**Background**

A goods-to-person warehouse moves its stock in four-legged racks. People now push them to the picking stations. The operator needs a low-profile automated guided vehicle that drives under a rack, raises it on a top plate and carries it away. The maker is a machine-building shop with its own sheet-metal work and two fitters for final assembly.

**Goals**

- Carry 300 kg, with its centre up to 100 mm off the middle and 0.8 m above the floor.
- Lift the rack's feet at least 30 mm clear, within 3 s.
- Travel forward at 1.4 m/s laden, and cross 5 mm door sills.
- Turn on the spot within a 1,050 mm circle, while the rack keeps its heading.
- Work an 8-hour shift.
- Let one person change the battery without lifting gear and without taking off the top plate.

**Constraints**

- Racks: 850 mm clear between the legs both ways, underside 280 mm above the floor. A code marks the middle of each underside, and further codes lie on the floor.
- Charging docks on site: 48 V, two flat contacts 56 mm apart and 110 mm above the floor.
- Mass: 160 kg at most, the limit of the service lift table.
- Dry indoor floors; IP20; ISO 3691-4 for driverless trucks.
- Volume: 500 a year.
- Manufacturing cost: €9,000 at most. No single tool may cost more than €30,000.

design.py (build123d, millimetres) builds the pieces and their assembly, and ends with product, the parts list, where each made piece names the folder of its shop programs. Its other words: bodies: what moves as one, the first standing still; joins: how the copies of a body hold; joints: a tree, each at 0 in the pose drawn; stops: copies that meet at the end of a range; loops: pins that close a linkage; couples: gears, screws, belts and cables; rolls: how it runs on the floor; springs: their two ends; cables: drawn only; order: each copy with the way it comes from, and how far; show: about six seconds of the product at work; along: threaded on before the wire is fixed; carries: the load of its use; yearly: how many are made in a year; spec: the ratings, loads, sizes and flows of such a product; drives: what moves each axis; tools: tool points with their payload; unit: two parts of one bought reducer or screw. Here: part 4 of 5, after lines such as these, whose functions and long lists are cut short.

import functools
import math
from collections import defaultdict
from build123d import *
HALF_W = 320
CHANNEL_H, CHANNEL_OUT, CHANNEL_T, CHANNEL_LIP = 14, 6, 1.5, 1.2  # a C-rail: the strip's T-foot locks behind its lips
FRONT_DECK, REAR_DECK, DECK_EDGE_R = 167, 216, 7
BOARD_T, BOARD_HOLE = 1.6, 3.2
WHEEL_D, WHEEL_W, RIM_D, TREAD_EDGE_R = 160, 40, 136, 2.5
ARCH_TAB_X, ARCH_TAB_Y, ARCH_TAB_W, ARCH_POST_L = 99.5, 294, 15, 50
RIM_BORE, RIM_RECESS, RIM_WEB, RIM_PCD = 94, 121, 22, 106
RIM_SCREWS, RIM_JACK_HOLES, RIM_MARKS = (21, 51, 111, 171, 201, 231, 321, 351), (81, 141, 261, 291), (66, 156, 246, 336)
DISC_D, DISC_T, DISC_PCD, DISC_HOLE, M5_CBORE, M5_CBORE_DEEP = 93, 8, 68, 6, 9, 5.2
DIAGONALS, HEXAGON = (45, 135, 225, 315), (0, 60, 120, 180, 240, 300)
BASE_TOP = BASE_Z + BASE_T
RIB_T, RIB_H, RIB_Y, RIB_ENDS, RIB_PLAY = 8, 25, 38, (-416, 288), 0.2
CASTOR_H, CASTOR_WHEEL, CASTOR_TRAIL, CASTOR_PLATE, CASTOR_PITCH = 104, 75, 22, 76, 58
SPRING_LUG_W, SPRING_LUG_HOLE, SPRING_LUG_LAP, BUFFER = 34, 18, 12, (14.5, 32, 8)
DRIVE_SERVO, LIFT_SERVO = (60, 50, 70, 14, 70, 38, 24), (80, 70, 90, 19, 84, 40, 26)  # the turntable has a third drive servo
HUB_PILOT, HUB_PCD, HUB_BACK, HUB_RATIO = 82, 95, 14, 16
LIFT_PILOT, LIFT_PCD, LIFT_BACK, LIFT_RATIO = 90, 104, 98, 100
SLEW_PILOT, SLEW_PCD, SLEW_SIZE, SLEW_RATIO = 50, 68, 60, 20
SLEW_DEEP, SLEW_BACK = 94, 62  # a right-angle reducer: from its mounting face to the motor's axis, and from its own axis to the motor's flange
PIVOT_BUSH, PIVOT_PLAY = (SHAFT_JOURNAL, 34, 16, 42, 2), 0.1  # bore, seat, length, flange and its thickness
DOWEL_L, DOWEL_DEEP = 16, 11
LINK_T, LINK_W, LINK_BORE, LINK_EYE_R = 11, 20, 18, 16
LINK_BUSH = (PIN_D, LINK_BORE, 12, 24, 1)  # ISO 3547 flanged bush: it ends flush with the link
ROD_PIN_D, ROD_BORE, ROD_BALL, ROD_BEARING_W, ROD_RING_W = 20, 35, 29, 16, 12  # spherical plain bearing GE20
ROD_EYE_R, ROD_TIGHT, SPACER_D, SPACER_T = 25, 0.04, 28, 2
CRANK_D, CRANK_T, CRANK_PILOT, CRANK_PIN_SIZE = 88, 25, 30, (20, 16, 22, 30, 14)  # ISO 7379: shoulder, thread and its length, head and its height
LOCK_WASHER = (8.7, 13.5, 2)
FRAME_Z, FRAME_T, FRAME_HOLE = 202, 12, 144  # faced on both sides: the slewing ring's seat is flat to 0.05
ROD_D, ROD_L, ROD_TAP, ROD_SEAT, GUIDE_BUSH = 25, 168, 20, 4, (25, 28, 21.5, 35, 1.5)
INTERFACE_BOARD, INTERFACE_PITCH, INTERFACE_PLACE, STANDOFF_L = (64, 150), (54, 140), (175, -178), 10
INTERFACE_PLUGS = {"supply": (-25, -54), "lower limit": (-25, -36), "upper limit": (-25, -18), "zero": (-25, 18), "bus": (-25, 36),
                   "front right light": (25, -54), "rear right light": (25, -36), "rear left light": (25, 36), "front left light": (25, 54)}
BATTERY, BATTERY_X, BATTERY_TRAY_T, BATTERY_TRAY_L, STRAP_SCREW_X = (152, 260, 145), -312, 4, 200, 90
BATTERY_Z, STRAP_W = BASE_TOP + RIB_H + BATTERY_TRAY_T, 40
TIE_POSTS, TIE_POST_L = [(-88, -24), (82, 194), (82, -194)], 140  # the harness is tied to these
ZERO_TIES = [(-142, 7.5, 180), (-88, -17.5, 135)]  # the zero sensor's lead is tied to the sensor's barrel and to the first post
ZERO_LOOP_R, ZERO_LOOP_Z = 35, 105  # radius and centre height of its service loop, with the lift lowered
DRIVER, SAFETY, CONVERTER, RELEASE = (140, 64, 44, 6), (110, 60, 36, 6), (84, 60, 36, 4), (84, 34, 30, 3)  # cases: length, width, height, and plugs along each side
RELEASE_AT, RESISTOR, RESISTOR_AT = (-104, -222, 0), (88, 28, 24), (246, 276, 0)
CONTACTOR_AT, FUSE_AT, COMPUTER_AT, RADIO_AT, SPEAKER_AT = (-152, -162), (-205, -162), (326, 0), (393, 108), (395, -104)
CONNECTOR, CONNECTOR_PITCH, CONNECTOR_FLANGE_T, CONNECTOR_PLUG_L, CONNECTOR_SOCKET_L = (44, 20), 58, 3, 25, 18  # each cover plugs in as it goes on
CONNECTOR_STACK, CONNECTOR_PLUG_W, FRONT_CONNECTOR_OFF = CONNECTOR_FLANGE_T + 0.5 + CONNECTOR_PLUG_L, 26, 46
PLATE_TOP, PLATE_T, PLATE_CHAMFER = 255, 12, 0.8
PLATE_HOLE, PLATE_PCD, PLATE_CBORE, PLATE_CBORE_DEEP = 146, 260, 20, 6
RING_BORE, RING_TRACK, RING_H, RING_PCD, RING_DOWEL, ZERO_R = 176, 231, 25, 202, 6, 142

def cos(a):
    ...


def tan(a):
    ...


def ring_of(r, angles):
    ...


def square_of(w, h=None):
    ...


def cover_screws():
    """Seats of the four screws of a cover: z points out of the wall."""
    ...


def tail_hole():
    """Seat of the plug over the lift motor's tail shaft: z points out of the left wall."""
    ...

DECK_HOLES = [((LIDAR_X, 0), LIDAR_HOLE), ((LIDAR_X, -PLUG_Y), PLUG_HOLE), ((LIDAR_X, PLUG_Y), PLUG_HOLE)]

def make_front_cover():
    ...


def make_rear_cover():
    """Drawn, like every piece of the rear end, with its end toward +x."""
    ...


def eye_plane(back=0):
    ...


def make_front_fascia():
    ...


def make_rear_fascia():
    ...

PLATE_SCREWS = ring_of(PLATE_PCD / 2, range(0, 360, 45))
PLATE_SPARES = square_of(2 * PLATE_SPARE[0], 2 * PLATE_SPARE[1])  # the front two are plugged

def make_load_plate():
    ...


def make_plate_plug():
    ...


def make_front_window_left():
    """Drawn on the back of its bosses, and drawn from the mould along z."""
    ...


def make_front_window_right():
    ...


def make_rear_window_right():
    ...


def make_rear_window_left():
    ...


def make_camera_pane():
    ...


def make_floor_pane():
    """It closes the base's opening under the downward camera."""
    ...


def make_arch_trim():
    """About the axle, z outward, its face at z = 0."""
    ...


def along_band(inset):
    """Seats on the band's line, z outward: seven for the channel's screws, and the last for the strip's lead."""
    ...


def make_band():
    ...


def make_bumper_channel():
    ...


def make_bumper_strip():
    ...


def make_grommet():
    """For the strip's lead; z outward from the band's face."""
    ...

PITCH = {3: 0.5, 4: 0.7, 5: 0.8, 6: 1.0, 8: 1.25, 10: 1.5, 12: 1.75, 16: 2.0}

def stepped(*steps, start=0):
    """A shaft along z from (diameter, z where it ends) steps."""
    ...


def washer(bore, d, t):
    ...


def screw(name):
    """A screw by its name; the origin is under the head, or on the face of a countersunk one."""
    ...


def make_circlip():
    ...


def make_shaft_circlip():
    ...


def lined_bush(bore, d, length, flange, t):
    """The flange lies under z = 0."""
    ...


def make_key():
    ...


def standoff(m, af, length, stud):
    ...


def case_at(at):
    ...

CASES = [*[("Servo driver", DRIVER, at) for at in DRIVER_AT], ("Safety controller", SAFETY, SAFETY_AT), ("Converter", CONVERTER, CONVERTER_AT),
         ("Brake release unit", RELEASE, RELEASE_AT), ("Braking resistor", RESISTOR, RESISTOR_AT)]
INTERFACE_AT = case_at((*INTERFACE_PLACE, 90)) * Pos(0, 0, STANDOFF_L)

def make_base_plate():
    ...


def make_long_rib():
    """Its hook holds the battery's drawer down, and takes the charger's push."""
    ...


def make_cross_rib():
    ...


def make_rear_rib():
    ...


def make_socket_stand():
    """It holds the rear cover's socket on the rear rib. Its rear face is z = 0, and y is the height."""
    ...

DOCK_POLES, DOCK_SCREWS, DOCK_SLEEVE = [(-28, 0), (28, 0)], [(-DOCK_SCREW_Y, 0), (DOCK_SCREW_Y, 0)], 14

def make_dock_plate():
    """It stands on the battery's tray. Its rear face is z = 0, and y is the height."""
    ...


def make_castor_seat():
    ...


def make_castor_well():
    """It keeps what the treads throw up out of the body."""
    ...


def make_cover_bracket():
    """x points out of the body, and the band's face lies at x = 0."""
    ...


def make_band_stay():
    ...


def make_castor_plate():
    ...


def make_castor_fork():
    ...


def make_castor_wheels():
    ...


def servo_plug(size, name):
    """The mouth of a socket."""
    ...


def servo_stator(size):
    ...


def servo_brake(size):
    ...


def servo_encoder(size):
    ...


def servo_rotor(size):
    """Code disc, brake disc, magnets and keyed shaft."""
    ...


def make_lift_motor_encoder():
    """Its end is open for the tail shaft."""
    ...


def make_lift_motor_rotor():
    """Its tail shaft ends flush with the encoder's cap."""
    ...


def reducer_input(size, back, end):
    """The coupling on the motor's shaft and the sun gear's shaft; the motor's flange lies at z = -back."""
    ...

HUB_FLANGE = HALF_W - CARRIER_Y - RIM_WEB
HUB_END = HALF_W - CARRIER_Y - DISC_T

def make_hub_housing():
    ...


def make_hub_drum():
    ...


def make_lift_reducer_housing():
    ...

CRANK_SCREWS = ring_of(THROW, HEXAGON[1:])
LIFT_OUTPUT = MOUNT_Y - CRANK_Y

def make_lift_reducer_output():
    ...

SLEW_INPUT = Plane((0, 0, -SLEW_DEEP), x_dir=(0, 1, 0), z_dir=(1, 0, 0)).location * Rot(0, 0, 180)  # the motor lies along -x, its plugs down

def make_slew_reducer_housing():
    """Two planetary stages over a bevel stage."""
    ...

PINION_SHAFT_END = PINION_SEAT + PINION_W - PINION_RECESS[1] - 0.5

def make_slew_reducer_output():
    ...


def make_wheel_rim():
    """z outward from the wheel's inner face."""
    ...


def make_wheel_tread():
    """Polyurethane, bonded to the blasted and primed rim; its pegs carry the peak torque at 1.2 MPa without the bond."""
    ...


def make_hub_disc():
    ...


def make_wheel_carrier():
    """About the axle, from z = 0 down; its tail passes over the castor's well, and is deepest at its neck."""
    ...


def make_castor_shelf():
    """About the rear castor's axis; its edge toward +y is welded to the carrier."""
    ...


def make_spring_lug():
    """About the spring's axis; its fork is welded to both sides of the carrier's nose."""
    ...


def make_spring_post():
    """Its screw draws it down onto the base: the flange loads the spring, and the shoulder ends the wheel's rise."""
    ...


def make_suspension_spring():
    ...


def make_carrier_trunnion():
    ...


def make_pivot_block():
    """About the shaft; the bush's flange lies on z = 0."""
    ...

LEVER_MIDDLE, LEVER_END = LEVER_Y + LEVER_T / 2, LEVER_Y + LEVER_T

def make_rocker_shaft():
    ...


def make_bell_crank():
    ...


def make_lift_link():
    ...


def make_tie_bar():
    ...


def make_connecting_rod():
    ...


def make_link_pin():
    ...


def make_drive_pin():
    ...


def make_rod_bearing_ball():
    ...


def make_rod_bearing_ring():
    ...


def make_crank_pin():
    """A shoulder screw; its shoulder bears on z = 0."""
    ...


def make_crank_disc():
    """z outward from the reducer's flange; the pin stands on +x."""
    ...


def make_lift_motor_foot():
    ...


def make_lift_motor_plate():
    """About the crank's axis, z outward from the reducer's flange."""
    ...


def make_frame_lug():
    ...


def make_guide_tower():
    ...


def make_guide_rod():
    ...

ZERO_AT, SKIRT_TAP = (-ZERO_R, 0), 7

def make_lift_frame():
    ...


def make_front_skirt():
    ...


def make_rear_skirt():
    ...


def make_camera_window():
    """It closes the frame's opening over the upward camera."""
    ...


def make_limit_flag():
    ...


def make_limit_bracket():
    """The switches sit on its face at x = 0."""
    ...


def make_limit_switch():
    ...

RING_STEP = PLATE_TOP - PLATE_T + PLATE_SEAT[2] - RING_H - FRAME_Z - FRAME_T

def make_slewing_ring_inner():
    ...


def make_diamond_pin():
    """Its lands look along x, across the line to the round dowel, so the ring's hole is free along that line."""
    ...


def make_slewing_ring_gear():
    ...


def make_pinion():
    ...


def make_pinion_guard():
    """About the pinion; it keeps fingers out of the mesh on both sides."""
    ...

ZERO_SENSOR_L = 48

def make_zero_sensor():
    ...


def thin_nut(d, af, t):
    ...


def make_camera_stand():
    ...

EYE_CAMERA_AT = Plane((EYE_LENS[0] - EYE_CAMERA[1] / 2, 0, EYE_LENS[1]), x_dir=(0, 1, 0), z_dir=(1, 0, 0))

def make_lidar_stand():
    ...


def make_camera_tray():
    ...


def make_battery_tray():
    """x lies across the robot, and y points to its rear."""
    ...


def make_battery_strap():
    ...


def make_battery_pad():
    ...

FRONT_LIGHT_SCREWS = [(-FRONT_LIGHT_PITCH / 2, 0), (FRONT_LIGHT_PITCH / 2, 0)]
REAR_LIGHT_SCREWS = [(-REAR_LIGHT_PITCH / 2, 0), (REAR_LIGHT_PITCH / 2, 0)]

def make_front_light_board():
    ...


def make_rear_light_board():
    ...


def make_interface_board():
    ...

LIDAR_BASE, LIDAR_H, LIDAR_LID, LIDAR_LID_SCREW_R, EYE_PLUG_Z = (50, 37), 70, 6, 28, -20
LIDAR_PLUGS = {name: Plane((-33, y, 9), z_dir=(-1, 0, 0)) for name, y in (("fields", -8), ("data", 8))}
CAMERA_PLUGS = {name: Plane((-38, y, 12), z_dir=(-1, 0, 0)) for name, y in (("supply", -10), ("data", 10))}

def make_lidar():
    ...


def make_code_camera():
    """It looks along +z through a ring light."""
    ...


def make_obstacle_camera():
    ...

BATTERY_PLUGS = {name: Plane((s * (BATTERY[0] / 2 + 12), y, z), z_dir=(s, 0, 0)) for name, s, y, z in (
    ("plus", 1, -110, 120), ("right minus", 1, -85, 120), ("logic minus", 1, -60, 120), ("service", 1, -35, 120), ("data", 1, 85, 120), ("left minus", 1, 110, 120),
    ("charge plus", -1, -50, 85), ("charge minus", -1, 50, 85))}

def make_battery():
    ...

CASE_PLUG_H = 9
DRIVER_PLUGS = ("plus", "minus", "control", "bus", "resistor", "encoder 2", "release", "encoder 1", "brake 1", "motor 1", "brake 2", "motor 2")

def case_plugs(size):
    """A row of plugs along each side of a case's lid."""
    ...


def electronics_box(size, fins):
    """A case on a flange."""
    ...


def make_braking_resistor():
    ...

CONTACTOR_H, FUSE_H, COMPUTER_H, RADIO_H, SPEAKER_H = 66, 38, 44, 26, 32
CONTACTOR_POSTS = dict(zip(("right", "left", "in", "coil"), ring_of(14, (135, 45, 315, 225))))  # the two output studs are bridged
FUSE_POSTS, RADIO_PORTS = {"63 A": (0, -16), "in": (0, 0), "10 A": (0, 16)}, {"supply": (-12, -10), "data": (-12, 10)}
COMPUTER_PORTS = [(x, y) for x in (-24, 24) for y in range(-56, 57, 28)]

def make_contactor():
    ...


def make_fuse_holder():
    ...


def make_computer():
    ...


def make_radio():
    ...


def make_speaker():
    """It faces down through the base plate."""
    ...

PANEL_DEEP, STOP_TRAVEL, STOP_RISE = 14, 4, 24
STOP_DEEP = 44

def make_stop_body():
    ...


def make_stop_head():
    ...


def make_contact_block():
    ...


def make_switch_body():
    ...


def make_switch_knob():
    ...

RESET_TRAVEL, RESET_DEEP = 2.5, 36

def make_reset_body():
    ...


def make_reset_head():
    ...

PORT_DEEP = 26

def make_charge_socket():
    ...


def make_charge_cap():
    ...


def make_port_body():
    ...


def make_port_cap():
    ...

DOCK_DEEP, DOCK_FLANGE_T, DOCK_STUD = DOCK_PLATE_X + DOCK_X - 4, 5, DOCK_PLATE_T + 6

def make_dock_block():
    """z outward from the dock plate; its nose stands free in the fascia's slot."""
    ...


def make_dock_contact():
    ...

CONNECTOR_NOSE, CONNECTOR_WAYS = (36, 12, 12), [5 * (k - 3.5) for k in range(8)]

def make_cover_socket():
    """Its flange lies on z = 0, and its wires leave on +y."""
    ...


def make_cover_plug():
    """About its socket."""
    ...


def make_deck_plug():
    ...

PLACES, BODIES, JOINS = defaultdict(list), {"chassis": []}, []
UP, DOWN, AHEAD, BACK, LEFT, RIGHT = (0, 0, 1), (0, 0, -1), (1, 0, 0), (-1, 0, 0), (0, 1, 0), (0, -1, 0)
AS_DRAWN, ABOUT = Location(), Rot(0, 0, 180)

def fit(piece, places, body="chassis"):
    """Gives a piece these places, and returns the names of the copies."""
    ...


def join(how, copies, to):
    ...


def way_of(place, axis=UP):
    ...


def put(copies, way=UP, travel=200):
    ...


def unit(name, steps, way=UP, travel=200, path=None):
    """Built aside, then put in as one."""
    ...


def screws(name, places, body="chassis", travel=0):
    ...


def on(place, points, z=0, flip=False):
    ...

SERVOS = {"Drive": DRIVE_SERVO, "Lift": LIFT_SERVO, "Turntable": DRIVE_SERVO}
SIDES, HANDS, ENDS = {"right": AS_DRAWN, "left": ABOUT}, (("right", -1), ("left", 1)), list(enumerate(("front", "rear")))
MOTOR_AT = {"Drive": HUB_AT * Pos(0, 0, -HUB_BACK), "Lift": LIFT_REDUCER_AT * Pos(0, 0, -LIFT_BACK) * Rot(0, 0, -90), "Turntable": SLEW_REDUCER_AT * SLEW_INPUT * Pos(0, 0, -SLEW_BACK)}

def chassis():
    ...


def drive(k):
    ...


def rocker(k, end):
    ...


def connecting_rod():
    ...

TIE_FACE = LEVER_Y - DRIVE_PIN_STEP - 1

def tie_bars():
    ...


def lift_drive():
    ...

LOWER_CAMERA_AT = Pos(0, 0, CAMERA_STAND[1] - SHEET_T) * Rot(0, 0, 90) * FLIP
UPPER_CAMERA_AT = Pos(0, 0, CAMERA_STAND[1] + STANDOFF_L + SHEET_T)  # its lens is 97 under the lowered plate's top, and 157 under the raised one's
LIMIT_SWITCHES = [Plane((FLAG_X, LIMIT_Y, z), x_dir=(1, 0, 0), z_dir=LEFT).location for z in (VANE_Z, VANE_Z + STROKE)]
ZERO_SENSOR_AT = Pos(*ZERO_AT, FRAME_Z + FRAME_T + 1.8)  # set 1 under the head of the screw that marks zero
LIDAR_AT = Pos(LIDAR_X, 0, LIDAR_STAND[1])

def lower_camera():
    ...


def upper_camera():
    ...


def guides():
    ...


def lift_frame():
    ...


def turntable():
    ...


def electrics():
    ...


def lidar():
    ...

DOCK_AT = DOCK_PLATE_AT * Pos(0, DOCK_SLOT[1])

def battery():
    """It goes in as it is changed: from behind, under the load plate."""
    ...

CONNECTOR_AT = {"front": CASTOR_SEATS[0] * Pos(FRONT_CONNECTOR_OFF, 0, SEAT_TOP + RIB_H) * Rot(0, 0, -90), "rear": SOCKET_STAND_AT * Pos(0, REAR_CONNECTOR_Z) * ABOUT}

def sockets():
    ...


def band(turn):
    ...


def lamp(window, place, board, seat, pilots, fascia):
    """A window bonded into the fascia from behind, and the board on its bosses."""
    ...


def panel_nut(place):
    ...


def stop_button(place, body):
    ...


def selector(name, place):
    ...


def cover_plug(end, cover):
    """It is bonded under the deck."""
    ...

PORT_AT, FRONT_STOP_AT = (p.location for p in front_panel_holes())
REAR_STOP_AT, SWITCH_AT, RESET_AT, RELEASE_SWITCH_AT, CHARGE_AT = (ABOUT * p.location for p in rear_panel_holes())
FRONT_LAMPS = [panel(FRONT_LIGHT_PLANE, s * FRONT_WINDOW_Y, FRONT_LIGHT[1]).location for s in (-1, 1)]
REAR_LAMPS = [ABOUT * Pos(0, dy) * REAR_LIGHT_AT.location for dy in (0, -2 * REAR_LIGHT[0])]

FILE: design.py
def front_end():
    shell, face = fit("Front cover", AS_DRAWN), fit("Front fascia", AS_DRAWN)
    steps = [put(shell), put(join("glue", face, shell), BACK, 60), put(join("glue", fit("Camera pane", eye_plane()), face), AHEAD, 30)]
    for side, seat in zip(SIDES, FRONT_LAMPS):
        steps += lamp("Front window " + side, seat, "Front light board", seat, FRONT_LIGHT_SCREWS, face)
    port = fit("Port body", PORT_AT)
    steps += [put(port + join("press", fit("Port cap", PORT_AT), port), way_of(PORT_AT), 40), panel_nut(PORT_AT), *stop_button(FRONT_STOP_AT, "front stop button"), cover_plug("front", shell)]
    plugs = join("snap", fit("Deck plug", on(AS_DRAWN, [at for at, _ in DECK_HOLES[1:]], FRONT_DECK)), shell)
    steps.append(put(join("snap", fit("Deck plug", tail_hole()), shell), way_of(tail_hole()), 20))
    return [*unit("front cover", [*steps, put(plugs, UP, 20)]), *screws("Button screw M5x10", cover_screws())]


def load_plate():
    plate = fit("Load plate", Pos(0, 0, PLATE_TOP), "turntable")
    plugs = join("press", fit("Plate plug", on(AS_DRAWN, PLATE_SPARES[2:], PLATE_TOP - PLATE_CBORE_DEEP), "turntable"), plate)
    return [put(plate), *screws("Button screw M10x20", on(AS_DRAWN, PLATE_SCREWS, PLATE_TOP - PLATE_CBORE_DEEP), "turntable"), put(plugs, UP, 20)]


def rear_end():
    """It slides on last, under the load plate: its four screws open the way to the fuses, and two more let the battery's drawer out."""
    shell, face = fit("Rear cover", ABOUT), fit("Rear fascia", ABOUT)
    steps = [put(shell), put(join("glue", face, shell), AHEAD, 60)]
    for side, seat in zip(SIDES, REAR_LAMPS):
        steps += lamp("Rear window " + side, ABOUT, "Rear light board", seat, REAR_LIGHT_SCREWS, face)
    steps += [*selector("Main switch", SWITCH_AT), *stop_button(REAR_STOP_AT, "rear stop button"), *selector("Release switch", RELEASE_SWITCH_AT)]
    steps += [put(fit("Reset button body", RESET_AT) + fit("Reset button head", RESET_AT, "reset button"), way_of(RESET_AT), 60), panel_nut(RESET_AT)]
    socket = fit("Charge socket", CHARGE_AT)
    steps += [put(socket + join("press", fit("Charge cap", CHARGE_AT), socket), way_of(CHARGE_AT), 60), panel_nut(CHARGE_AT)]
    return [*unit("rear cover", [*steps, cover_plug("rear", shell)], BACK, 470), *screws("Button screw M5x10", [ABOUT * p for p in cover_screws()])]


ORDER = [*chassis(), *lower_camera(), *rocker(*ENDS[0]), *rocker(*ENDS[1]), *connecting_rod(), *tie_bars(), *lift_drive(), *upper_camera(), *guides(), *drive(0), *drive(1), *electrics(),
         *lift_frame(), *turntable(), *lidar(), *sockets(), *band(AS_DRAWN), *band(ABOUT), *front_end(), *load_plate(), *battery(), *rear_end()]


# ======================================================================== cables

BEND = 3.2  # radius of a bend, in diameters


def lead(place, at=(0, 0, 0), way=UP, body="chassis"):
    """Where a cable leaves a piece, and which way."""
    place = place.location if isinstance(place, Plane) else place
    return body, (place * Pos(at)).position, Vector(way_of(place, way))


def tie(at, way, body="chassis"):
    return lead(AS_DRAWN, at, way, body)


def post(unit_at, at, high):
    return lead(Pos(*unit_at, BASE_TOP), (*at, high))


def plug(case, k):
    _, size, at = case
    return lead(case_at(at), (*case_plugs(size)[k], size[2] + CASE_PLUG_H))


def driver(k, name):
    return plug(CASES[k], DRIVER_PLUGS.index(name))


def computer(k):
    return post(COMPUTER_AT, COMPUTER_PORTS[k], COMPUTER_H)


def contactor(name):
    return post(CONTACTOR_AT, CONTACTOR_POSTS[name], CONTACTOR_H)


def fuse(name):
    return post(FUSE_AT, FUSE_POSTS[name], FUSE_H)


def radio(name):
    return post(RADIO_AT, RADIO_PORTS[name], RADIO_H + 8)


def pack(name):
    return lead(Pos(BATTERY_X, 0, BATTERY_Z) * BATTERY_PLUGS[name].location)


def camera(place, name):
    return lead(place * CAMERA_PLUGS[name].location)


def scanner(name):
    return lead(LIDAR_AT * LIDAR_PLUGS[name].location)


def interface(name):
    return lead(INTERFACE_AT, (*INTERFACE_PLUGS[name], BOARD_T))


def dock_lug(k):
    x = DOCK_POLES[k][0]
    return lead(DOCK_AT, (x + math.copysign(6, x), 0, 1 - DOCK_STUD), (math.copysign(1, x), 0, 0))


def socket_way(end, k):
    return lead(CONNECTOR_AT[end], (CONNECTOR_WAYS[k], CONNECTOR[1] / 2, 5 - CONNECTOR_SOCKET_L), LEFT)


def plug_way(end, k):
    return lead(CONNECTOR_AT[end], (CONNECTOR_WAYS[k], CONNECTOR_PLUG_W / 2, CONNECTOR_STACK - 12), LEFT)


def behind(place, deep, at=(0, 0), body="chassis"):
    return lead(place, (*at, -deep), DOWN, body)


def motor_plug(kind, name, turn=AS_DRAWN, body="chassis"):
    return lead(turn * MOTOR_AT[kind] * servo_plug(SERVOS[kind], name).location, body=body)


def cable(d, colour, *runs):
    """Each run is tied to one body: a lead, corners and a lead. Between two runs the cable hangs free."""
    through = []
    for (body, start, way), *rest in runs:
        through.append([body, start, way])
        if rest:
            *corners, (_, end, out) = rest
            line = [start, *map(Vector, corners), end]
            if corners:
                line[1], line[-2] = start + way * (line[1] - start).dot(way), end + out * (line[-2] - end).dot(out)
            for a, b, c in zip(line, line[1:], line[2:]):
                u, v = (b - a).normalized(), (c - b).normalized()
                r, half = BEND * d, u.get_angle(v) / 2
                through += [[body, b - u * r * tan(half), u], [body, b + (v - u).normalized() * r * (1 / cos(half) - 1), (u + v).normalized()], [body, b + v * r * tan(half), v]]
            through.append([body, end, -out])
    return {"d": d, "finish": colour + " rubber", "through": [[body, [round(x, 2) for x in at], [round(x, 3) for x in way]] for body, at, way in through]}


def service_loop(first, last, r, z):
    """Belly and foot of a U that hangs between two ties. Nothing holds these two points: the loop rolls as the first tie rises."""
    (body, a, _), (_, b, _) = first, last
    way, down = Vector(b.X - a.X, b.Y - a.Y).normalized(), Vector(DOWN)
    centre = Vector(b.X, b.Y, z) - way * r
    return [(body, centre - way * r, down)], [(body, centre + down * r, way)]


def pair(way):
    """A red and a black wire, side by side along one way."""
    return [{"d": 1.4, "finish": colour + " rubber", "through": [[body, list(Vector(at) + Vector(along).cross(Vector(1, 2, 3)).normalized() * side), along] for body, at, along in way["through"]]}
            for colour, side in (("red", 0.75), ("black", -0.75))]


RIGHT_DRIVER, LEFT_DRIVER, SAFETY_CASE, CONVERTER_CASE, RELEASE_CASE = 0, 1, *CASES[2:5]
RESISTOR_LEAD = lead(case_at(RESISTOR_AT), (11 - RESISTOR[0] / 2, 0, 14), BACK)
BUMPER_LEAD = along_band(-CHANNEL_T - 2)[7].location
SENSOR_TIE, POST_TIE = tie(ZERO_TIES[0], UP, "lift frame"), tie(ZERO_TIES[1], UP)

CABLES = [
    # Battery, fuse, contactor and the 48 V supply of the drivers; charging
    cable(8, "red", [pack("plus"), (-180, -111, 180), (-180, -162, 129), (-204, -162, 105), fuse("in")]),
    cable(8, "red", [fuse("63 A"), (-204, -177, 90), (-204, -204, 117), (-174, -204, 147), (-141, -171, 147), contactor("in")]),
    cable(8, "red", [contactor("right"), (-162, -153, 138), (-24, -153, 138), (96, -273, 138), (129, -273, 105), driver(RIGHT_DRIVER, "plus")]),
    cable(8, "black", [pack("right minus"), (-204, -84, 180), (-15, -273, 180), (78, -273, 180), (153, -273, 105), driver(RIGHT_DRIVER, "minus")]),
    cable(8, "red", [contactor("left"), (-141, -153, 135), (-72, -84, 135), (-36, -84, 99), (-36, 33, 99), (36, 105, 99), (57, 105, 120), (96, 105, 120), (162, 171, 120), driver(LEFT_DRIVER, "plus")]),
    cable(8, "black", [pack("left minus"), (-203, 110, 181), (-179, 111, 138), (-17, 133, 134), (77, 182, 132), (161, 188, 118), driver(LEFT_DRIVER, "minus")]),
    cable(5, "red", [dock_lug(1), (-412, -80, 110), (-421, -80, 139), (-421, -50, 146), pack("charge plus")]),
    cable(5, "black", [dock_lug(0), (-412, 80, 110), (-421, 80, 139), (-421, 50, 146), pack("charge minus")]),
    cable(5, "black", [RESISTOR_LEAD, (190, 276, 46), (181, 270, 106), (161, 248, 106), driver(LEFT_DRIVER, "resistor")]),
    # Main switch, converter and the 24 V rail
    cable(3, "red", [socket_way("rear", 0), (-219, -188, 169), (-205, -146, 76), fuse("10 A")]),
    cable(3, "red", [plug_way("rear", 0), (-248, -188, 171), (-355, -148, 148), behind(SWITCH_AT, STOP_DEEP, (-5.5, 0))]),
    cable(3, "red", [plug_way("rear", 1), (-248, -182, 166), (-353, -159, 148), behind(SWITCH_AT, STOP_DEEP, (5.5, 0))]),
    cable(3, "red", [socket_way("rear", 1), (-219, -182, 175), (-108, -170, 147), plug(CONVERTER_CASE, 5)]),
    cable(3, "black", [pack("logic minus"), (-204, -60, 180), (-96, -168, 180), (-96, -186, 162), (-69, -186, 135), plug(CONVERTER_CASE, 0)]),
    cable(5, "grey", [plug(CONVERTER_CASE, 3), (-68, -139, 98), (-39, -104, 102), (55, -104, 102), (167, -135, 101), plug(SAFETY_CASE, 0)]),
    cable(5, "grey", [plug(CONVERTER_CASE, 2), (-69, -153, 123), (-24, -108, 123), (252, -108, 123), (303, -57, 123), computer(0)]),
    cable(5, "grey", [plug(CONVERTER_CASE, 1), (-69, -171, 147), (129, -171, 147), (159, -201, 147), (228, -201, 78), interface("supply")]),
    cable(5, "grey", [plug(CONVERTER_CASE, 4), (-108, -186, 129), (-30, -108, 129), (276, -108, 129), (432, 48, 129), (381, 99, 129), radio("supply")]),
    cable(5, "grey", [plug(CONVERTER_CASE, 7), (-108, -138, 108), (-66, -96, 108), (-51, -96, 93), (-9, -96, 93), camera(LOWER_CAMERA_AT, "supply")]),
    cable(5, "grey", [plug(CONVERTER_CASE, 6), (-108, -153, 105), (-45, -90, 105), (-99, -36, 105), (-99, -9, 132), camera(UPPER_CAMERA_AT, "supply")]),
    # Motors, brakes and encoders
    cable(10, "orange", [motor_plug("Drive", "power", AS_DRAWN, "right carrier")], [tie((82, -205, 126), AHEAD), (120, -205, 126), (176, -228, 126), driver(RIGHT_DRIVER, "motor 1")]),
    cable(4, "black", [motor_plug("Drive", "brake", AS_DRAWN, "right carrier"), (-1, -214, 120), tie((14, -214, 120), BACK, "right carrier")], [tie((82, -214, 126), AHEAD), (109, -214, 126), (166, -228, 102), driver(RIGHT_DRIVER, "brake 1")]),
    cable(5, "green", [motor_plug("Drive", "encoder", AS_DRAWN, "right carrier"), (-13, -221, 120), tie((6, -221, 120), BACK, "right carrier")], [tie((82, -221, 126), AHEAD), (90, -221, 126), (129, -228, 126), driver(RIGHT_DRIVER, "encoder 1")]),
    cable(10, "orange", [motor_plug("Drive", "power", ABOUT, "left carrier")], [tie((76, 218, 126), AHEAD), (97, 218, 126), (117, 228, 105), driver(LEFT_DRIVER, "motor 1")]),

    cable(4, "black", [motor_plug("Drive", "brake", ABOUT, "left carrier")], [tie((82, 209, 126), AHEAD), (88, 209, 126), (117, 208, 119), driver(LEFT_DRIVER, "brake 1")]),
    cable(5, "green", [motor_plug("Drive", "encoder", ABOUT, "left carrier")], [tie((82, 203, 126), AHEAD), (92, 203, 126), (117, 171, 126), driver(LEFT_DRIVER, "encoder 1")]),
    cable(12, "orange", [motor_plug("Lift", "power"), (264, 129, 90), (264, 69, 150), (264, -96, 150), (222, -138, 150), (222, -228, 150), driver(RIGHT_DRIVER, "motor 2")]),
    cable(4, "black", [motor_plug("Lift", "brake"), (265, 181, 105), (291, -36, 111), (206, -228, 102), driver(RIGHT_DRIVER, "brake 2")]),
    cable(5, "green", [motor_plug("Lift", "encoder"), (264, 120, 117), (282, 102, 117), (282, -213, 117), (222, -273, 117), driver(RIGHT_DRIVER, "encoder 2")]),
    cable(9, "orange", [motor_plug("Turntable", "power", body="lift frame"), (-150, 157, 68), (-150, 218, 68), (-150, 218, 135), tie((-100, 218, 135), BACK, "lift frame")], [tie((70, 216, 165), AHEAD), (94, 216, 165), (117, 267, 149), driver(LEFT_DRIVER, "motor 2")]),
    cable(4, "black", [motor_plug("Turntable", "brake", body="lift frame"), (-158.5, 171, 68), (-158.5, 226, 68), (-158.5, 226, 135), tie((-100, 226, 135), BACK, "lift frame")], [tie((70, 224, 165), AHEAD), (83, 224, 165), (117, 248, 93), driver(LEFT_DRIVER, "brake 2")]),
    cable(5, "green", [motor_plug("Turntable", "encoder", body="lift frame"), (-166, 183, 68), (-166, 232, 68), (-166, 232, 135), tie((-100, 232, 135), BACK, "lift frame")], [tie((70, 230, 165), AHEAD), (81, 230, 165), (161, 267, 110), driver(LEFT_DRIVER, "encoder 2")]),
    # Control cables and CAN
    cable(6, "violet", [plug(SAFETY_CASE, 1), (182, -135, 106), (166, -272, 110), driver(RIGHT_DRIVER, "control")]),
    cable(6, "violet", [plug(SAFETY_CASE, 6), (183, -81, 162), (183, 150, 162), (162, 171, 162), (162, 219, 114), driver(LEFT_DRIVER, "control")]),
    cable(4, "violet", [pack("data"), (-215, 85, 181), (-163, 97, 144), (55, 165, 139), (161, 228, 133), driver(LEFT_DRIVER, "bus")]),
    cable(4, "violet", [plug(SAFETY_CASE, 5), (258, -120, 123), (351, -27, 123), computer(6)]),
    cable(4, "violet", [computer(3), (303, 27, 141), (303, -36, 141), (138, -201, 141), interface("bus")]),
    # Stop circuit
    cable(5, "yellow", [scanner("fields"), (326, -8, 149), (245, -87, 138), (211, -95, 126), plug(SAFETY_CASE, 9)]),
    cable(4, "yellow", [plug_way("front", 7), (338, -110, 152), (335, -94, 143), (335, -61, 158), (336, 157, 155), (339, 183, 135), behind(FRONT_STOP_AT, STOP_DEEP)]),
    cable(4, "yellow", [socket_way("front", 7), (336, -81, 123), (312, -81, 99), (258, -81, 99), plug(SAFETY_CASE, 11)]),
    cable(4, "yellow", [plug_way("rear", 2), (-248, -178, 166), (-347, -153, 190), behind(REAR_STOP_AT, STOP_DEEP)]),
    cable(4, "yellow", [socket_way("rear", 2), (-219, -178, 151), (-133, -136, 142), (-49, -92, 147), (8, -101, 86), (151, -109, 95), (182, -95, 95), plug(SAFETY_CASE, 7)]),
    cable(3.5, "yellow", [behind(BUMPER_LEAD, 0), (312, 296, 44), (275, 252, 93), (277, -80, 92), (226, -95, 92), plug(SAFETY_CASE, 10)]),
    cable(3.5, "yellow", [behind(ABOUT * BUMPER_LEAD, 0), (-311, -294, 44), (-298, -293, 42), (-163, -291, 40), (1, -218, 35), (197, -135, 96), plug(SAFETY_CASE, 2)]),
    cable(3.5, "yellow", [contactor("coil"), (-162, -172, 145), (15, -177, 144), (211, -135, 112), plug(SAFETY_CASE, 3)]),
    cable(3, "yellow", [plug_way("rear", 5), (-248, -162, 170), (-394, -138, 166), (-394, 136, 166), (-351, 150, 172), (-351, 154, 190), behind(RESET_AT, RESET_DEEP)]),
    cable(3, "yellow", [socket_way("rear", 5), (-219, -162, 113), (-96, -105, 113), (153, -106, 104), (197, -95, 94), plug(SAFETY_CASE, 8)]),
    # Charging by hand, and the brake release
    cable(5, "black", [plug_way("rear", 7), (-248, -152, 166), (-395, -140, 158), (-396, 134, 158), (-353, 146, 144), (-354, 154, 119), behind(CHARGE_AT, PORT_DEEP)]),
    cable(5, "black", [socket_way("rear", 7), (-219, -152, 127), (-125, -215, 94), plug(RELEASE_CASE, 3)]),
    cable(5, "black", [pack("service"), (-197, -35, 181), (-104, -215, 126), plug(RELEASE_CASE, 4)]),
    cable(4, "grey", [plug_way("rear", 6), (-248, -158, 169), (-399, -133, 177), (-399, 137, 176), (-339, 137, 176), (-341, 151, 154), behind(RELEASE_SWITCH_AT, STOP_DEEP)]),
    cable(4, "grey", [socket_way("rear", 6), (-219, -158, 133), (-125, -229, 84), plug(RELEASE_CASE, 0)]),
    cable(3, "grey", [plug(RELEASE_CASE, 1), (-104, -229, 118), (127, -228, 117), driver(RIGHT_DRIVER, "release")]),
    cable(3, "grey", [plug(RELEASE_CASE, 5), (-83, -215, 86), (-84, -150, 84), (-42, -90, 87), (-42, 18, 87), (45, 105, 87), (75, 105, 87), (115, 147, 96), (117, 169, 101), driver(LEFT_DRIVER, "release")]),
    cable(3, "yellow", [plug(RELEASE_CASE, 2), (-83, -229, 105), (-4, -213, 131), (50, -196, 112), (226, -135, 89), plug(SAFETY_CASE, 4)]),
    # Lidar, cameras, radio, service port and speaker
    cable(5, "blue", [scanner("data"), (344, 8, 149), (302, 56, 138), computer(4)]),
    cable(4, "blue", [behind(EYE_CAMERA_AT, -EYE_PLUG_Z), (369, 0, 94), (350, 0, 91), computer(7)]),
    cable(5, "blue", [camera(LOWER_CAMERA_AT, "data"), (10, -103, 94), (244, -112, 104), (302, -28, 103), computer(1)]),
    cable(5, "blue", [camera(UPPER_CAMERA_AT, "data"), (-59, 10, 132), (-59, -5, 155), (47, -106, 154), (257, -100, 120), (302, 0, 98), computer(2)]),
    cable(5, "blue", [radio("data"), (381, 118, 90), (366, 79, 97), (350, 28, 97), computer(8)]),
    cable(5, "blue", [plug_way("front", 0), (302, -100, 152), (343, -100, 154), (355, -200, 135), behind(PORT_AT, PORT_DEEP)]),
    cable(5, "blue", [socket_way("front", 0), (303, -105, 123), (351, -57, 123), computer(5)]),
    cable(3, "grey", [post(SPEAKER_AT, (0, 0), SPEAKER_H), (395, -104, 76), (338, -27, 86), (350, 56, 89), computer(9)]),
    # Limit switches, zero sensor and lights
    cable(3, "grey", [lead(LIMIT_SWITCHES[0], (-6.5, 0, 12), BACK), (93, 9, 115), (95, -11, 112), (138, -60, 95), (211, -203, 74), interface("lower limit")]),
    cable(3, "grey", [lead(LIMIT_SWITCHES[1], (-6.5, 0, 12), BACK), (94, 9, 175), (106, -101, 153), (193, -203, 79), interface("upper limit")]),
    # The zero sensor's flexible lead is turned back and tied to its barrel, which relieves the gland; from there to the post it hangs free, in a loop that takes the lift's stroke.
    cable(3, "grey", [behind(ZERO_SENSOR_AT, ZERO_SENSOR_L, body="lift frame"), (-142, 0, 145), (-120, 7.5, 145), (-120, 7.5, 192), (-142, 7.5, 192), SENSOR_TIE],
          *service_loop(SENSOR_TIE, POST_TIE, ZERO_LOOP_R, ZERO_LOOP_Z), [POST_TIE, (-88, -17.5, 184), (-88, -93, 165), (157, -203, 60), interface("zero")]),
    *pair(cable(3, "grey", [plug_way("front", 3), (321, -108, 153), (363, -108, 111), (363, -183, 111), (363, -198, 96), behind(FRONT_LAMPS[0], BOARD_T)])),
    cable(3, "grey", [socket_way("front", 3), (318, -111, 122), (278, -112, 110), (229, -153, 84), interface("front right light")]),
    *pair(cable(3, "grey", [plug_way("front", 5), (328, -112, 152), (333, -96, 161), (363, 141, 159), (362, 198, 96), behind(FRONT_LAMPS[1], BOARD_T)])),
    cable(3, "grey", [socket_way("front", 5), (328, -108, 122), (215, -107, 89), (121, -153, 72), interface("front left light")]),
    *pair(cable(3, "grey", [plug_way("rear", 3), (-248, -172, 144), (-366, -225, 144), behind(REAR_LAMPS[0], BOARD_T)])),
    cable(3, "grey", [socket_way("rear", 3), (-219, -172, 175), (150, -164, 171), (211, -153, 155), interface("rear right light")]),
    *pair(cable(3, "grey", [plug_way("rear", 4), (-248, -168, 174), (-399, -140, 171), (-396, 133, 170), (-358, 217, 162), (-359, 225, 144), behind(REAR_LAMPS[1], BOARD_T)])),
    cable(3, "grey", [socket_way("rear", 4), (-219, -168, 175), (117, -165, 133), (139, -153, 52), interface("rear left light")]),
]


def copies(piece, shape):
    return [place * shape for place in PLACES[piece]]


if __name__ == "__main__":
    assembly = Compound(children=[
        *copies("Base plate", make_base_plate()),  # Base plate
        *copies("Long rib", make_long_rib()),  # Long rib
        *copies("Cross rib", make_cross_rib()),  # Cross rib
        *copies("Rear rib", make_rear_rib()),  # Rear rib
        *copies("Dock plate", make_dock_plate()),  # Dock plate
        *copies("Castor seat", make_castor_seat()),  # Castor seat
        *copies("Castor well", make_castor_well()),  # Castor well
        *copies("Socket stand", make_socket_stand()),  # Socket stand
        *copies("Castor plate", make_castor_plate()),  # Castor plate
        *copies("Castor fork", make_castor_fork()),  # Castor fork
        *copies("Castor wheels", make_castor_wheels()),  # Castor wheels
        *copies("Cover bracket", make_cover_bracket()),  # Cover bracket
        *copies("Band stay", make_band_stay()),  # Band stay
        *copies("Dowel pin", stepped((RING_DOWEL, DOWEL_L))),  # Dowel pin
        *copies("Diamond pin", make_diamond_pin()),  # Diamond pin
        *copies("Rocker shaft", make_rocker_shaft()),  # Rocker shaft
        *copies("Key", make_key()),  # Key
        *copies("Bell crank", make_bell_crank()),  # Bell crank
        *copies("Link pin", make_link_pin()),  # Link pin
        *copies("Drive pin", make_drive_pin()),  # Drive pin
        *copies("Shaft circlip", make_shaft_circlip()),  # Shaft circlip
        *copies("Pivot block", make_pivot_block()),  # Pivot block
        *copies("Pivot bush", lined_bush(*PIVOT_BUSH)),  # Pivot bush
        *copies("Tie bar", make_tie_bar()),  # Tie bar
        *copies("Link bush", lined_bush(*LINK_BUSH)),  # Link bush
        *copies("Circlip", make_circlip()),  # Circlip
        *copies("Lift link", make_lift_link()),  # Lift link
        *copies("Frame lug", make_frame_lug()),  # Frame lug
        *copies("Lift motor foot", make_lift_motor_foot()),  # Lift motor foot
        *copies("Lift reducer housing", make_lift_reducer_housing()),  # Lift reducer housing
        *copies("Lift reducer output", make_lift_reducer_output()),  # Lift reducer output
        *copies("Lift reducer sun gear", reducer_input(LIFT_SERVO, LIFT_BACK, -40.2)),  # Lift reducer sun gear
        *copies("Lift motor plate", make_lift_motor_plate()),  # Lift motor plate
        *copies("Lift motor stator", servo_stator(LIFT_SERVO)),  # Lift motor stator
        *copies("Lift motor brake", servo_brake(LIFT_SERVO)),  # Lift motor brake
        *copies("Lift motor encoder", make_lift_motor_encoder()),  # Lift motor encoder
        *copies("Lift motor rotor", make_lift_motor_rotor()),  # Lift motor rotor
        *copies("Crank disc", make_crank_disc()),  # Crank disc
        *copies("Crank pin", make_crank_pin()),  # Crank pin
        *copies("Lock washer", washer(*LOCK_WASHER)),  # Lock washer
        *copies("Spacer ring", washer(ROD_PIN_D, SPACER_D, SPACER_T)),  # Spacer ring
        *copies("Connecting rod", make_connecting_rod()),  # Connecting rod
        *copies("Rod bearing ring", make_rod_bearing_ring()),  # Rod bearing ring
        *copies("Rod bearing ball", make_rod_bearing_ball()),  # Rod bearing ball
        *copies("Wheel carrier", make_wheel_carrier()),  # Wheel carrier
        *copies("Castor shelf", make_castor_shelf()),  # Castor shelf
        *copies("Spring lug", make_spring_lug()),  # Spring lug
        *copies("Suspension spring", make_suspension_spring()),  # Suspension spring
        *copies("Spring post", make_spring_post()),  # Spring post
        *copies("Suspension buffer", washer(*BUFFER)),  # Suspension buffer
        *copies("Carrier trunnion", make_carrier_trunnion()),  # Carrier trunnion
        *copies("Hub housing", make_hub_housing()),  # Hub housing
        *copies("Hub drum", make_hub_drum()),  # Hub drum
        *copies("Hub sun gear", reducer_input(DRIVE_SERVO, HUB_BACK, HUB_END - 9.2)),  # Hub sun gear
        *copies("Drive motor stator", servo_stator(DRIVE_SERVO)),  # Drive motor stator
        *copies("Drive motor brake", servo_brake(DRIVE_SERVO)),  # Drive motor brake
        *copies("Drive motor encoder", servo_encoder(DRIVE_SERVO)),  # Drive motor encoder
        *copies("Drive motor rotor", servo_rotor(DRIVE_SERVO)),  # Drive motor rotor
        *copies("Wheel rim", make_wheel_rim()),  # Wheel rim
        *copies("Wheel tread", make_wheel_tread()),  # Wheel tread
        *copies("Hub disc", make_hub_disc()),  # Hub disc
        *copies("Guide rod", make_guide_rod()),  # Guide rod
        *copies("Standoff M5", standoff(5, 8, RIB_H, 7)),  # Standoff M5
        *copies("Arch trim", make_arch_trim()),  # Arch trim
        *copies("Arch post", standoff(5, 8, ARCH_POST_L, 7)),  # Arch post
        *copies("Servo driver", electronics_box(DRIVER, 5)),  # Servo driver
        *copies("Safety controller", electronics_box(SAFETY, 0)),  # Safety controller
        *copies("Converter", electronics_box(CONVERTER, 4)),  # Converter
        *copies("Brake release unit", electronics_box(RELEASE, 0)),  # Brake release unit
        *copies("Braking resistor", make_braking_resistor()),  # Braking resistor
        *copies("Contactor", make_contactor()),  # Contactor
        *copies("Fuse holder", make_fuse_holder()),  # Fuse holder
        *copies("Radio", make_radio()),  # Radio
        *copies("Computer", make_computer()),  # Computer
        *copies("Speaker", make_speaker()),  # Speaker
        *copies("Tie post", standoff(6, 10, TIE_POST_L, 8)),  # Tie post
        *copies("Code camera", make_code_camera()),  # Code camera
        *copies("Camera stand", make_camera_stand()),  # Camera stand
        *copies("Guide tower", make_guide_tower()),  # Guide tower
        *copies("Guide bush", lined_bush(*GUIDE_BUSH)),  # Guide bush
        *copies("Limit bracket", make_limit_bracket()),  # Limit bracket
        *copies("Limit switch", make_limit_switch()),  # Limit switch
        *copies("Nut M3", thin_nut(3, 5.5, 2.4)),  # Nut M3
        *copies("Lift frame", make_lift_frame()),  # Lift frame
        *copies("Front skirt", make_front_skirt()),  # Front skirt
        *copies("Rear skirt", make_rear_skirt()),  # Rear skirt
        *copies("Camera window", make_camera_window()),  # Camera window
        *copies("Turntable reducer housing", make_slew_reducer_housing()),  # Turntable reducer housing
        *copies("Turntable reducer output", make_slew_reducer_output()),  # Turntable reducer output
        *copies("Turntable reducer sun gear", reducer_input(DRIVE_SERVO, SLEW_BACK, -6.2)),  # Turntable reducer sun gear
        *copies("Turntable motor stator", servo_stator(DRIVE_SERVO)),  # Turntable motor stator
        *copies("Turntable motor brake", servo_brake(DRIVE_SERVO)),  # Turntable motor brake
        *copies("Turntable motor encoder", servo_encoder(DRIVE_SERVO)),  # Turntable motor encoder
        *copies("Turntable motor rotor", servo_rotor(DRIVE_SERVO)),  # Turntable motor rotor
        *copies("Camera tray", make_camera_tray()),  # Camera tray
        *copies("Limit flag", make_limit_flag()),  # Limit flag
        *copies("Zero sensor", make_zero_sensor()),  # Zero sensor
        *copies("Sensor nut", thin_nut(12, 18, 6)),  # Sensor nut
        *copies("Slewing ring inner", make_slewing_ring_inner()),  # Slewing ring inner
        *copies("Slewing ring gear", make_slewing_ring_gear()),  # Slewing ring gear
        *copies("Pinion", make_pinion()),  # Pinion
        *copies("Large washer", washer(6.4, 18, 1.6)),  # Large washer
        *copies("Pinion guard", make_pinion_guard()),  # Pinion guard
        *copies("Standoff M3", standoff(3, 5.5, STANDOFF_L, 5)),  # Standoff M3
        *copies("Interface board", make_interface_board()),  # Interface board
        *copies("Lidar", make_lidar()),  # Lidar
        *copies("Obstacle camera", make_obstacle_camera()),  # Obstacle camera
        *copies("Lidar stand", make_lidar_stand()),  # Lidar stand
        *copies("Battery strap", make_battery_strap()),  # Battery strap
        *copies("Battery pad", make_battery_pad()),  # Battery pad
        *copies("Battery tray", make_battery_tray()),  # Battery tray
        *copies("Battery", make_battery()),  # Battery
        *copies("Band", make_band()),  # Band
        *copies("Bumper channel", make_bumper_channel()),  # Bumper channel
        *copies("Grommet", make_grommet()),  # Grommet
        *copies("Bumper strip", make_bumper_strip()),  # Bumper strip
        *copies("Front cover", make_front_cover()),  # Front cover
        *copies("Front fascia", make_front_fascia()),  # Front fascia
        *copies("Camera pane", make_camera_pane()),  # Camera pane
        *copies("Floor pane", make_floor_pane()),  # Floor pane
        *copies("Front window right", make_front_window_right()),  # Front window right
        *copies("Front light board", make_front_light_board()),  # Front light board
        *copies("Front window left", make_front_window_left()),  # Front window left
        *copies("Port body", make_port_body()),  # Port body
        *copies("Port cap", make_port_cap()),  # Port cap
        *copies("Panel nut", thin_nut(22, 25, 4)),  # Panel nut
        *copies("Stop button body", make_stop_body()),  # Stop button body
        *copies("Stop button head", make_stop_head()),  # Stop button head
        *copies("Stop button contacts", make_contact_block()),  # Stop button contacts
        *copies("Deck plug", make_deck_plug()),  # Deck plug
        *copies("Rear cover", make_rear_cover()),  # Rear cover
        *copies("Rear fascia", make_rear_fascia()),  # Rear fascia
        *copies("Rear window right", make_rear_window_right()),  # Rear window right
        *copies("Rear light board", make_rear_light_board()),  # Rear light board
        *copies("Rear window left", make_rear_window_left()),  # Rear window left
        *copies("Main switch body", make_switch_body()),  # Main switch body
        *copies("Main switch knob", make_switch_knob()),  # Main switch knob
        *copies("Release switch body", make_switch_body()),  # Release switch body
        *copies("Release switch knob", make_switch_knob()),  # Release switch knob
        *copies("Reset button body", make_reset_body()),  # Reset button body
        *copies("Reset button head", make_reset_head()),  # Reset button head
        *copies("Charge socket", make_charge_socket()),  # Charge socket
        *copies("Charge cap", make_charge_cap()),  # Charge cap
        *copies("Dock block", make_dock_block()),  # Dock block
        *copies("Dock contact", make_dock_contact()),  # Dock contact
        *copies("Cover socket", make_cover_socket()),  # Cover socket
        *copies("Cover plug", make_cover_plug()),  # Cover plug
        *copies("Load plate", make_load_plate()),  # Load plate
        *copies("Plate plug", make_plate_plug()),  # Plate plug
        *copies("Cap screw M6x12", screw("Cap screw M6x12")),  # Cap screw M6x12
        *copies("Cap screw M5x12", screw("Cap screw M5x12")),  # Cap screw M5x12
        *copies("Cap screw M5x25", screw("Cap screw M5x25")),  # Cap screw M5x25
        *copies("Flush screw M8x25", screw("Flush screw M8x25")),  # Flush screw M8x25
        *copies("Cap screw M6x20", screw("Cap screw M6x20")),  # Cap screw M6x20
        *copies("Cap screw M5x16", screw("Cap screw M5x16")),  # Cap screw M5x16
        *copies("Cap screw M8x25", screw("Cap screw M8x25")),  # Cap screw M8x25
        *copies("Cap screw M8x20", screw("Cap screw M8x20")),  # Cap screw M8x20
        *copies("Cap screw M8x45", screw("Cap screw M8x45")),  # Cap screw M8x45
        *copies("Cap screw M4x10", screw("Cap screw M4x10")),  # Cap screw M4x10
        *copies("Cap screw M6x25", screw("Cap screw M6x25")),  # Cap screw M6x25
        *copies("Cap screw M5x10", screw("Cap screw M5x10")),  # Cap screw M5x10
        *copies("Button screw M4x10", screw("Button screw M4x10")),  # Button screw M4x10
        *copies("Cap screw M4x8", screw("Cap screw M4x8")),  # Cap screw M4x8
        *copies("Cap screw M3x8", screw("Cap screw M3x8")),  # Cap screw M3x8
        *copies("Flush screw M6x20", screw("Flush screw M6x20")),  # Flush screw M6x20
        *copies("Button screw M4x8", screw("Button screw M4x8")),  # Button screw M4x8
        *copies("Button screw M6x12", screw("Button screw M6x12")),  # Button screw M6x12
        *copies("Cap screw M4x25", screw("Cap screw M4x25")),  # Cap screw M4x25
        *copies("Cap screw M3x6", screw("Cap screw M3x6")),  # Cap screw M3x6
        *copies("Flush screw M4x10", screw("Flush screw M4x10")),  # Flush screw M4x10
        *copies("Button screw M3x5", screw("Button screw M3x5")),  # Button screw M3x5
        *copies("Tapping screw 2.9x9.5", screw("Tapping screw 2.9x9.5")),  # Tapping screw 2.9x9.5
        *copies("Button screw M5x10", screw("Button screw M5x10")),  # Button screw M5x10
        *copies("Button screw M10x20", screw("Button screw M10x20")),  # Button screw M10x20
        *copies("Cap screw M6x16", screw("Cap screw M6x16")),  # Cap screw M6x16
        *copies("Flush screw M10x25", screw("Flush screw M10x25")),  # Flush screw M10x25
        *copies("Flush screw M3x8", screw("Flush screw M3x8")),  # Flush screw M3x8
    ])


def made(piece, material, finish, **more):
    return {piece: {"folder": piece.lower().replace(" ", "_"), "material": material, "finish": finish, **more}}


def bought(piece, name, material, finish, grams, threads=(), **more):
    return {piece: {"bought": name, "material": material, "finish": finish, "grams": grams, **({"threads": list(threads)} if threads else {}), **more}}


def tapped(points, m, z0, z1, pitch=None, male=False):
    return [{"male": male, "d": m, "pitch": pitch or PITCH[m], "from": [p[0], p[1], z0], "to": [p[0], p[1], z1]} for p in points]


def motor(kind, name, grams):
    return {k: v for part, material, finish, g in zip(("stator", "brake", "encoder", "rotor"), ("steel", "steel", "aluminium", "steel"), ("black paint", "dark grey paint", "black plastic", "steel"), grams)
            for k, v in bought(f"{kind} motor {part}", name, material, finish, g).items()}


def motor_threads(size, back, place=AS_DRAWN):
    threads = tapped(ring_of(size[2] / 2, DIAGONALS), 5, -back, 10 - back)
    return [{**t, **{end: list((place * Pos(t[end])).position) for end in ("from", "to")}} for t in threads]


def hinge(name, on, moves, at, axis, **more):
    return {"name": name, "type": "hinge", "on": on, "moves": moves, "at": list(at), "axis": list(axis), **more}


def slide(name, on, moves, at, axis, travel, **more):
    return {"name": name, "type": "slide", "on": on, "moves": moves, "at": list(at), "axis": list(axis), "range": travel, **more}


def at_y(point, y):
    return [point[0], y, point[1]]


STANDARDS = {"Cap": "ISO4762", "Button": "ISO7380", "Flush": "ISO10642", "Tapping": "TAPPING"}
STEEL, SHEET, ALLOY, ALUMINIUM = "mild steel S235", "galvanised steel DX51D", "alloy steel 42CrMo4", "aluminium 6061-T6"
HUB = "planetary wheel hub reducer 16:1, 75 N m, 4 kN radial, sealed IP65"
LIFT_REDUCER, SLEW_REDUCER = "planetary reducer 100:1, flange output, 230 N m", "right-angle planetary reducer 20:1, size 60, keyed shaft 16, 44 N m, 70 N m peak"
SERVO_400 = "servo motor 48 V 400 W, 1.27 N m, 3000 rpm, 60 flange, with 24 V holding brake 1.3 N m and encoder"
RESET, CHARGE = "push button 22 mm, flush, blue, spring return, 1 NO", "two-pole charging socket 22 mm with cap, touch-proof, 60 V 10 A"
RELEASE_SWITCH = "rotary selector switch 22 mm, two positions with detents, 1 NO and 1 NC, 24 V DC 3 A"
RING, CASTOR = "four-point ball slewing ring 176 x 316 x 30, 156 teeth module 2, sealed", "low twin-wheel swivel castor 75, polyurethane, 250 kg"
STOP, SWITCH = "emergency stop button 22 mm, low 29 mm head, twist release, 2 NC", "rotary selector switch 22 mm, two positions with detents, 60 V DC 10 A"
PORT, DOCK_UNIT, ROD_BEARING = "RJ45 panel socket 22 mm with tethered cap", "charging contact block, two sprung poles with flats and 12 mm of travel, 60 V 30 A", "spherical plain bearing GE20, 20 x 35 x 16, lined"
CENTRE, PANEL_THREAD = [(0, 0)], tapped([(0, 0)], 22, -PANEL_DEEP, -0.5, 1, True)
LINK_Y, TIE_Y, TRACK = LEVER_END + 1 + LINK_T / 2, TIE_FACE - LINK_T / 2, HALF_W - WHEEL_W / 2

product = {
    "name": "Low-profile lifting warehouse AGV, 300 kg",
    "yearly": 500,
    "pieces": {
        **made("Front cover", "ABS", "white paint"), **made("Rear cover", "ABS", "white paint"),
        **made("Front fascia", "ABS", "black plastic"), **made("Rear fascia", "ABS", "black plastic"), **made("Arch trim", "ABS", "black plastic"), **made("Castor well", "ABS", "black plastic"),
        **{k: v for end in ("Front", "Rear") for side in SIDES for k, v in made(f"{end} window {side}", "PC", "clear").items()},
        **made("Camera pane", "acrylic", "#45433f plastic"), **made("Floor pane", "acrylic", "clear"), **made("Band", "aluminium 5052-H32", "aluminium"), **made("Bumper channel", "aluminium 6063-T6", "aluminium"),
        **made("Load plate", ALUMINIUM, "black paint"), **made("Wheel rim", ALUMINIUM, "#2e3033 paint"), **made("Hub disc", ALUMINIUM, "#2e3033 paint"), **made("Wheel tread", "TPU", "#d9701e plastic"),
        **{k: v for piece in ("Base plate", "Long rib", "Cross rib", "Rear rib", "Battery tray", "Dock plate", "Castor seat", "Lift motor foot", "Lift motor plate") for k, v in made(piece, STEEL, "dark grey paint").items()},
        **{k: v for piece in ("Cover bracket", "Band stay", "Socket stand") for k, v in made(piece, STEEL, "zinc steel").items()},
        **made("Spring post", "free-cutting steel 11SMnPb30", "zinc steel"), **made("Suspension spring", "spring steel", "steel"),
        **{k: v for piece in ("Bell crank", "Lift link", "Tie bar", "Connecting rod", "Frame lug") for k, v in made(piece, "structural steel S355", "blackened steel").items()},
        **{k: v for piece in ("Wheel carrier", "Castor shelf", "Spring lug") for k, v in made(piece, "structural steel S355", "dark grey paint").items()},
        **{k: v for piece in ("Front skirt", "Rear skirt") for k, v in made(piece, "aluminium 5052-H32", "black paint").items()},
        **made("Pinion guard", "acetal (POM)", "black plastic"), **made("Camera window", "acrylic", "clear"),
        **made("Lift frame", "structural steel S355", "blackened steel", threads=tapped([ZERO_AT], 12, FRAME_T, 0, 1)),
        **{k: v for piece in ("Pivot block", "Guide tower") for k, v in made(piece, ALUMINIUM, "aluminium").items()},
        **{k: v for piece in ("Rocker shaft", "Carrier trunnion", "Crank disc", "Pinion") for k, v in made(piece, ALLOY, "blackened steel").items()},
        **{k: v for piece in ("Link pin", "Drive pin") for k, v in made(piece, "case-hardening steel 16MnCr5", "ground steel").items()},
        **{k: v for piece in ("Camera stand", "Lidar stand", "Camera tray", "Battery strap", "Limit flag", "Limit bracket") for k, v in made(piece, SHEET, "zinc steel").items()},
        **{k: v for piece in ("Front light board", "Rear light board", "Interface board") for k, v in made(piece, "FR4", "green plastic").items()},
        **{k: v for kind in ("Drive", "Turntable") for k, v in motor(kind, SERVO_400, (950, 450, 120, 330)).items()},
        **motor("Lift", "servo motor 48 V 750 W, 2.39 N m, 3000 rpm, 80 flange, with 24 V holding brake 2.5 N m, hollow-shaft absolute encoder and tail shaft with 6 mm hexagon socket", (1900, 750, 170, 680)),
        **bought("Hub housing", HUB, "steel", "steel", 2300, motor_threads(DRIVE_SERVO, HUB_BACK) + tapped(ring_of(HUB_PCD / 2, HEXAGON), 6, 0, 16)),
        **bought("Hub drum", HUB, "steel", "blackened steel", 1150, tapped(ring_of(RIM_PCD / 2, RIM_SCREWS), 5, HUB_FLANGE, HUB_FLANGE - 10) + tapped(ring_of(DISC_PCD / 2, DIAGONALS), 5, HUB_END, HUB_END - 8)),
        **bought("Hub sun gear", HUB, "steel", "steel", 130),

        **bought("Lift reducer housing", LIFT_REDUCER, "steel", "steel", 3100, motor_threads(LIFT_SERVO, LIFT_BACK)),
        **bought("Lift reducer output", LIFT_REDUCER, "steel", "steel", 1600, tapped(CRANK_SCREWS, 8, LIFT_OUTPUT, LIFT_OUTPUT - 16)),
        **bought("Lift reducer sun gear", LIFT_REDUCER, "steel", "steel", 110),
        **bought("Turntable reducer housing", SLEW_REDUCER, "steel", "steel", 1500, motor_threads(DRIVE_SERVO, SLEW_BACK, SLEW_INPUT) + tapped(ring_of(SLEW_PCD / 2, DIAGONALS), 6, 0, -12)),
        **bought("Turntable reducer output", SLEW_REDUCER, "steel", "steel", 300, tapped(CENTRE, 6, PINION_SHAFT_END, PINION_SHAFT_END - 14)),
        **bought("Turntable reducer sun gear", SLEW_REDUCER, "steel", "steel", 100),
        **bought("Slewing ring inner", RING, "bearing steel", "blackened steel", 3300),
        **bought("Slewing ring gear", RING, "bearing steel", "blackened steel", 6400, tapped(PLATE_SCREWS, 10, RING_STEP + RING_H, RING_STEP + RING_H - 18) + tapped([ZERO_AT], 4, RING_STEP, RING_STEP + 10)),
        **bought("Castor plate", CASTOR, "steel", "zinc steel", 400, tapped(square_of(CASTOR_PITCH), 6, CASTOR_H, CASTOR_H - 7)),
        **bought("Castor fork", CASTOR, "steel", "zinc steel", 380), **bought("Castor wheels", CASTOR, "polyurethane on aluminium", "dark grey plastic", 460),
        **bought("Guide rod", "linear shaft 25 f7 x 168, hardened, ground and chromed, one end tapped M10", "steel", "ground steel", 630, tapped(CENTRE, 10, ROD_L, ROD_L - ROD_TAP)),
        **bought("Guide bush", "PTFE-lined steel bush with flange, 25 / 28 x 21.5", "steel", "bronze", 25),
        **bought("Crank pin", "shoulder screw ISO 7379 20 x 20, M16, 12.9", "steel", "blackened steel", 150, tapped(CENTRE, CRANK_PIN_SIZE[1], 0, -CRANK_PIN_SIZE[2], male=True)),
        **bought("Pivot bush", "PTFE-lined steel bush with flange, 30 / 34 x 16", "steel", "bronze", 32), **bought("Link bush", "PTFE-lined steel bush with flange, 16 / 18 x 12", "steel", "bronze", 7),
        **bought("Rod bearing ring", ROD_BEARING, "bearing steel", "steel", 35), **bought("Rod bearing ball", ROD_BEARING, "bearing steel", "ground steel", 30),
        **bought("Circlip", "external circlip DIN 471 16 x 1", "spring steel", "blackened steel", 0.8, flexible=True),
        **bought("Shaft circlip", "external circlip DIN 471 25 x 1.2", "spring steel", "blackened steel", 1.9, flexible=True),
        **bought("Key", "parallel key DIN 6885 B 8 x 7 x 14", "steel", "steel", 6), **bought("Spacer ring", "support ring DIN 988 20 x 28 x 2", "steel", "steel", 5),
        **bought("Large washer", "large washer ISO 7093 M6", "steel", "zinc steel", 3), "Dowel pin": {"bought": "ISO2338 6x16"},
        **bought("Diamond pin", "diamond locating pin with collar 8 x 2, hardened, shank 6 p6 x 8, head 5.8 x 7 with lands of 1.5", "steel", "ground steel", 3.5),
        **bought("Standoff M3", "hexagon standoff M3 x 10, male and female", "brass", "brass", 2, tapped(CENTRE, 3, STANDOFF_L, STANDOFF_L - 7.2) + tapped(CENTRE, 3, 0, -5, male=True)),
        **bought("Standoff M5", "hexagon standoff M5 x 25, male and female", "steel", "zinc steel", 10, tapped(CENTRE, 5, RIB_H, RIB_H - 12) + tapped(CENTRE, 5, 0, -7, male=True)),
        **bought("Arch post", "hexagon standoff M5 x 50, male and female", "steel", "zinc steel", 21, tapped(CENTRE, 5, ARCH_POST_L, ARCH_POST_L - 12) + tapped(CENTRE, 5, 0, -7, male=True)),
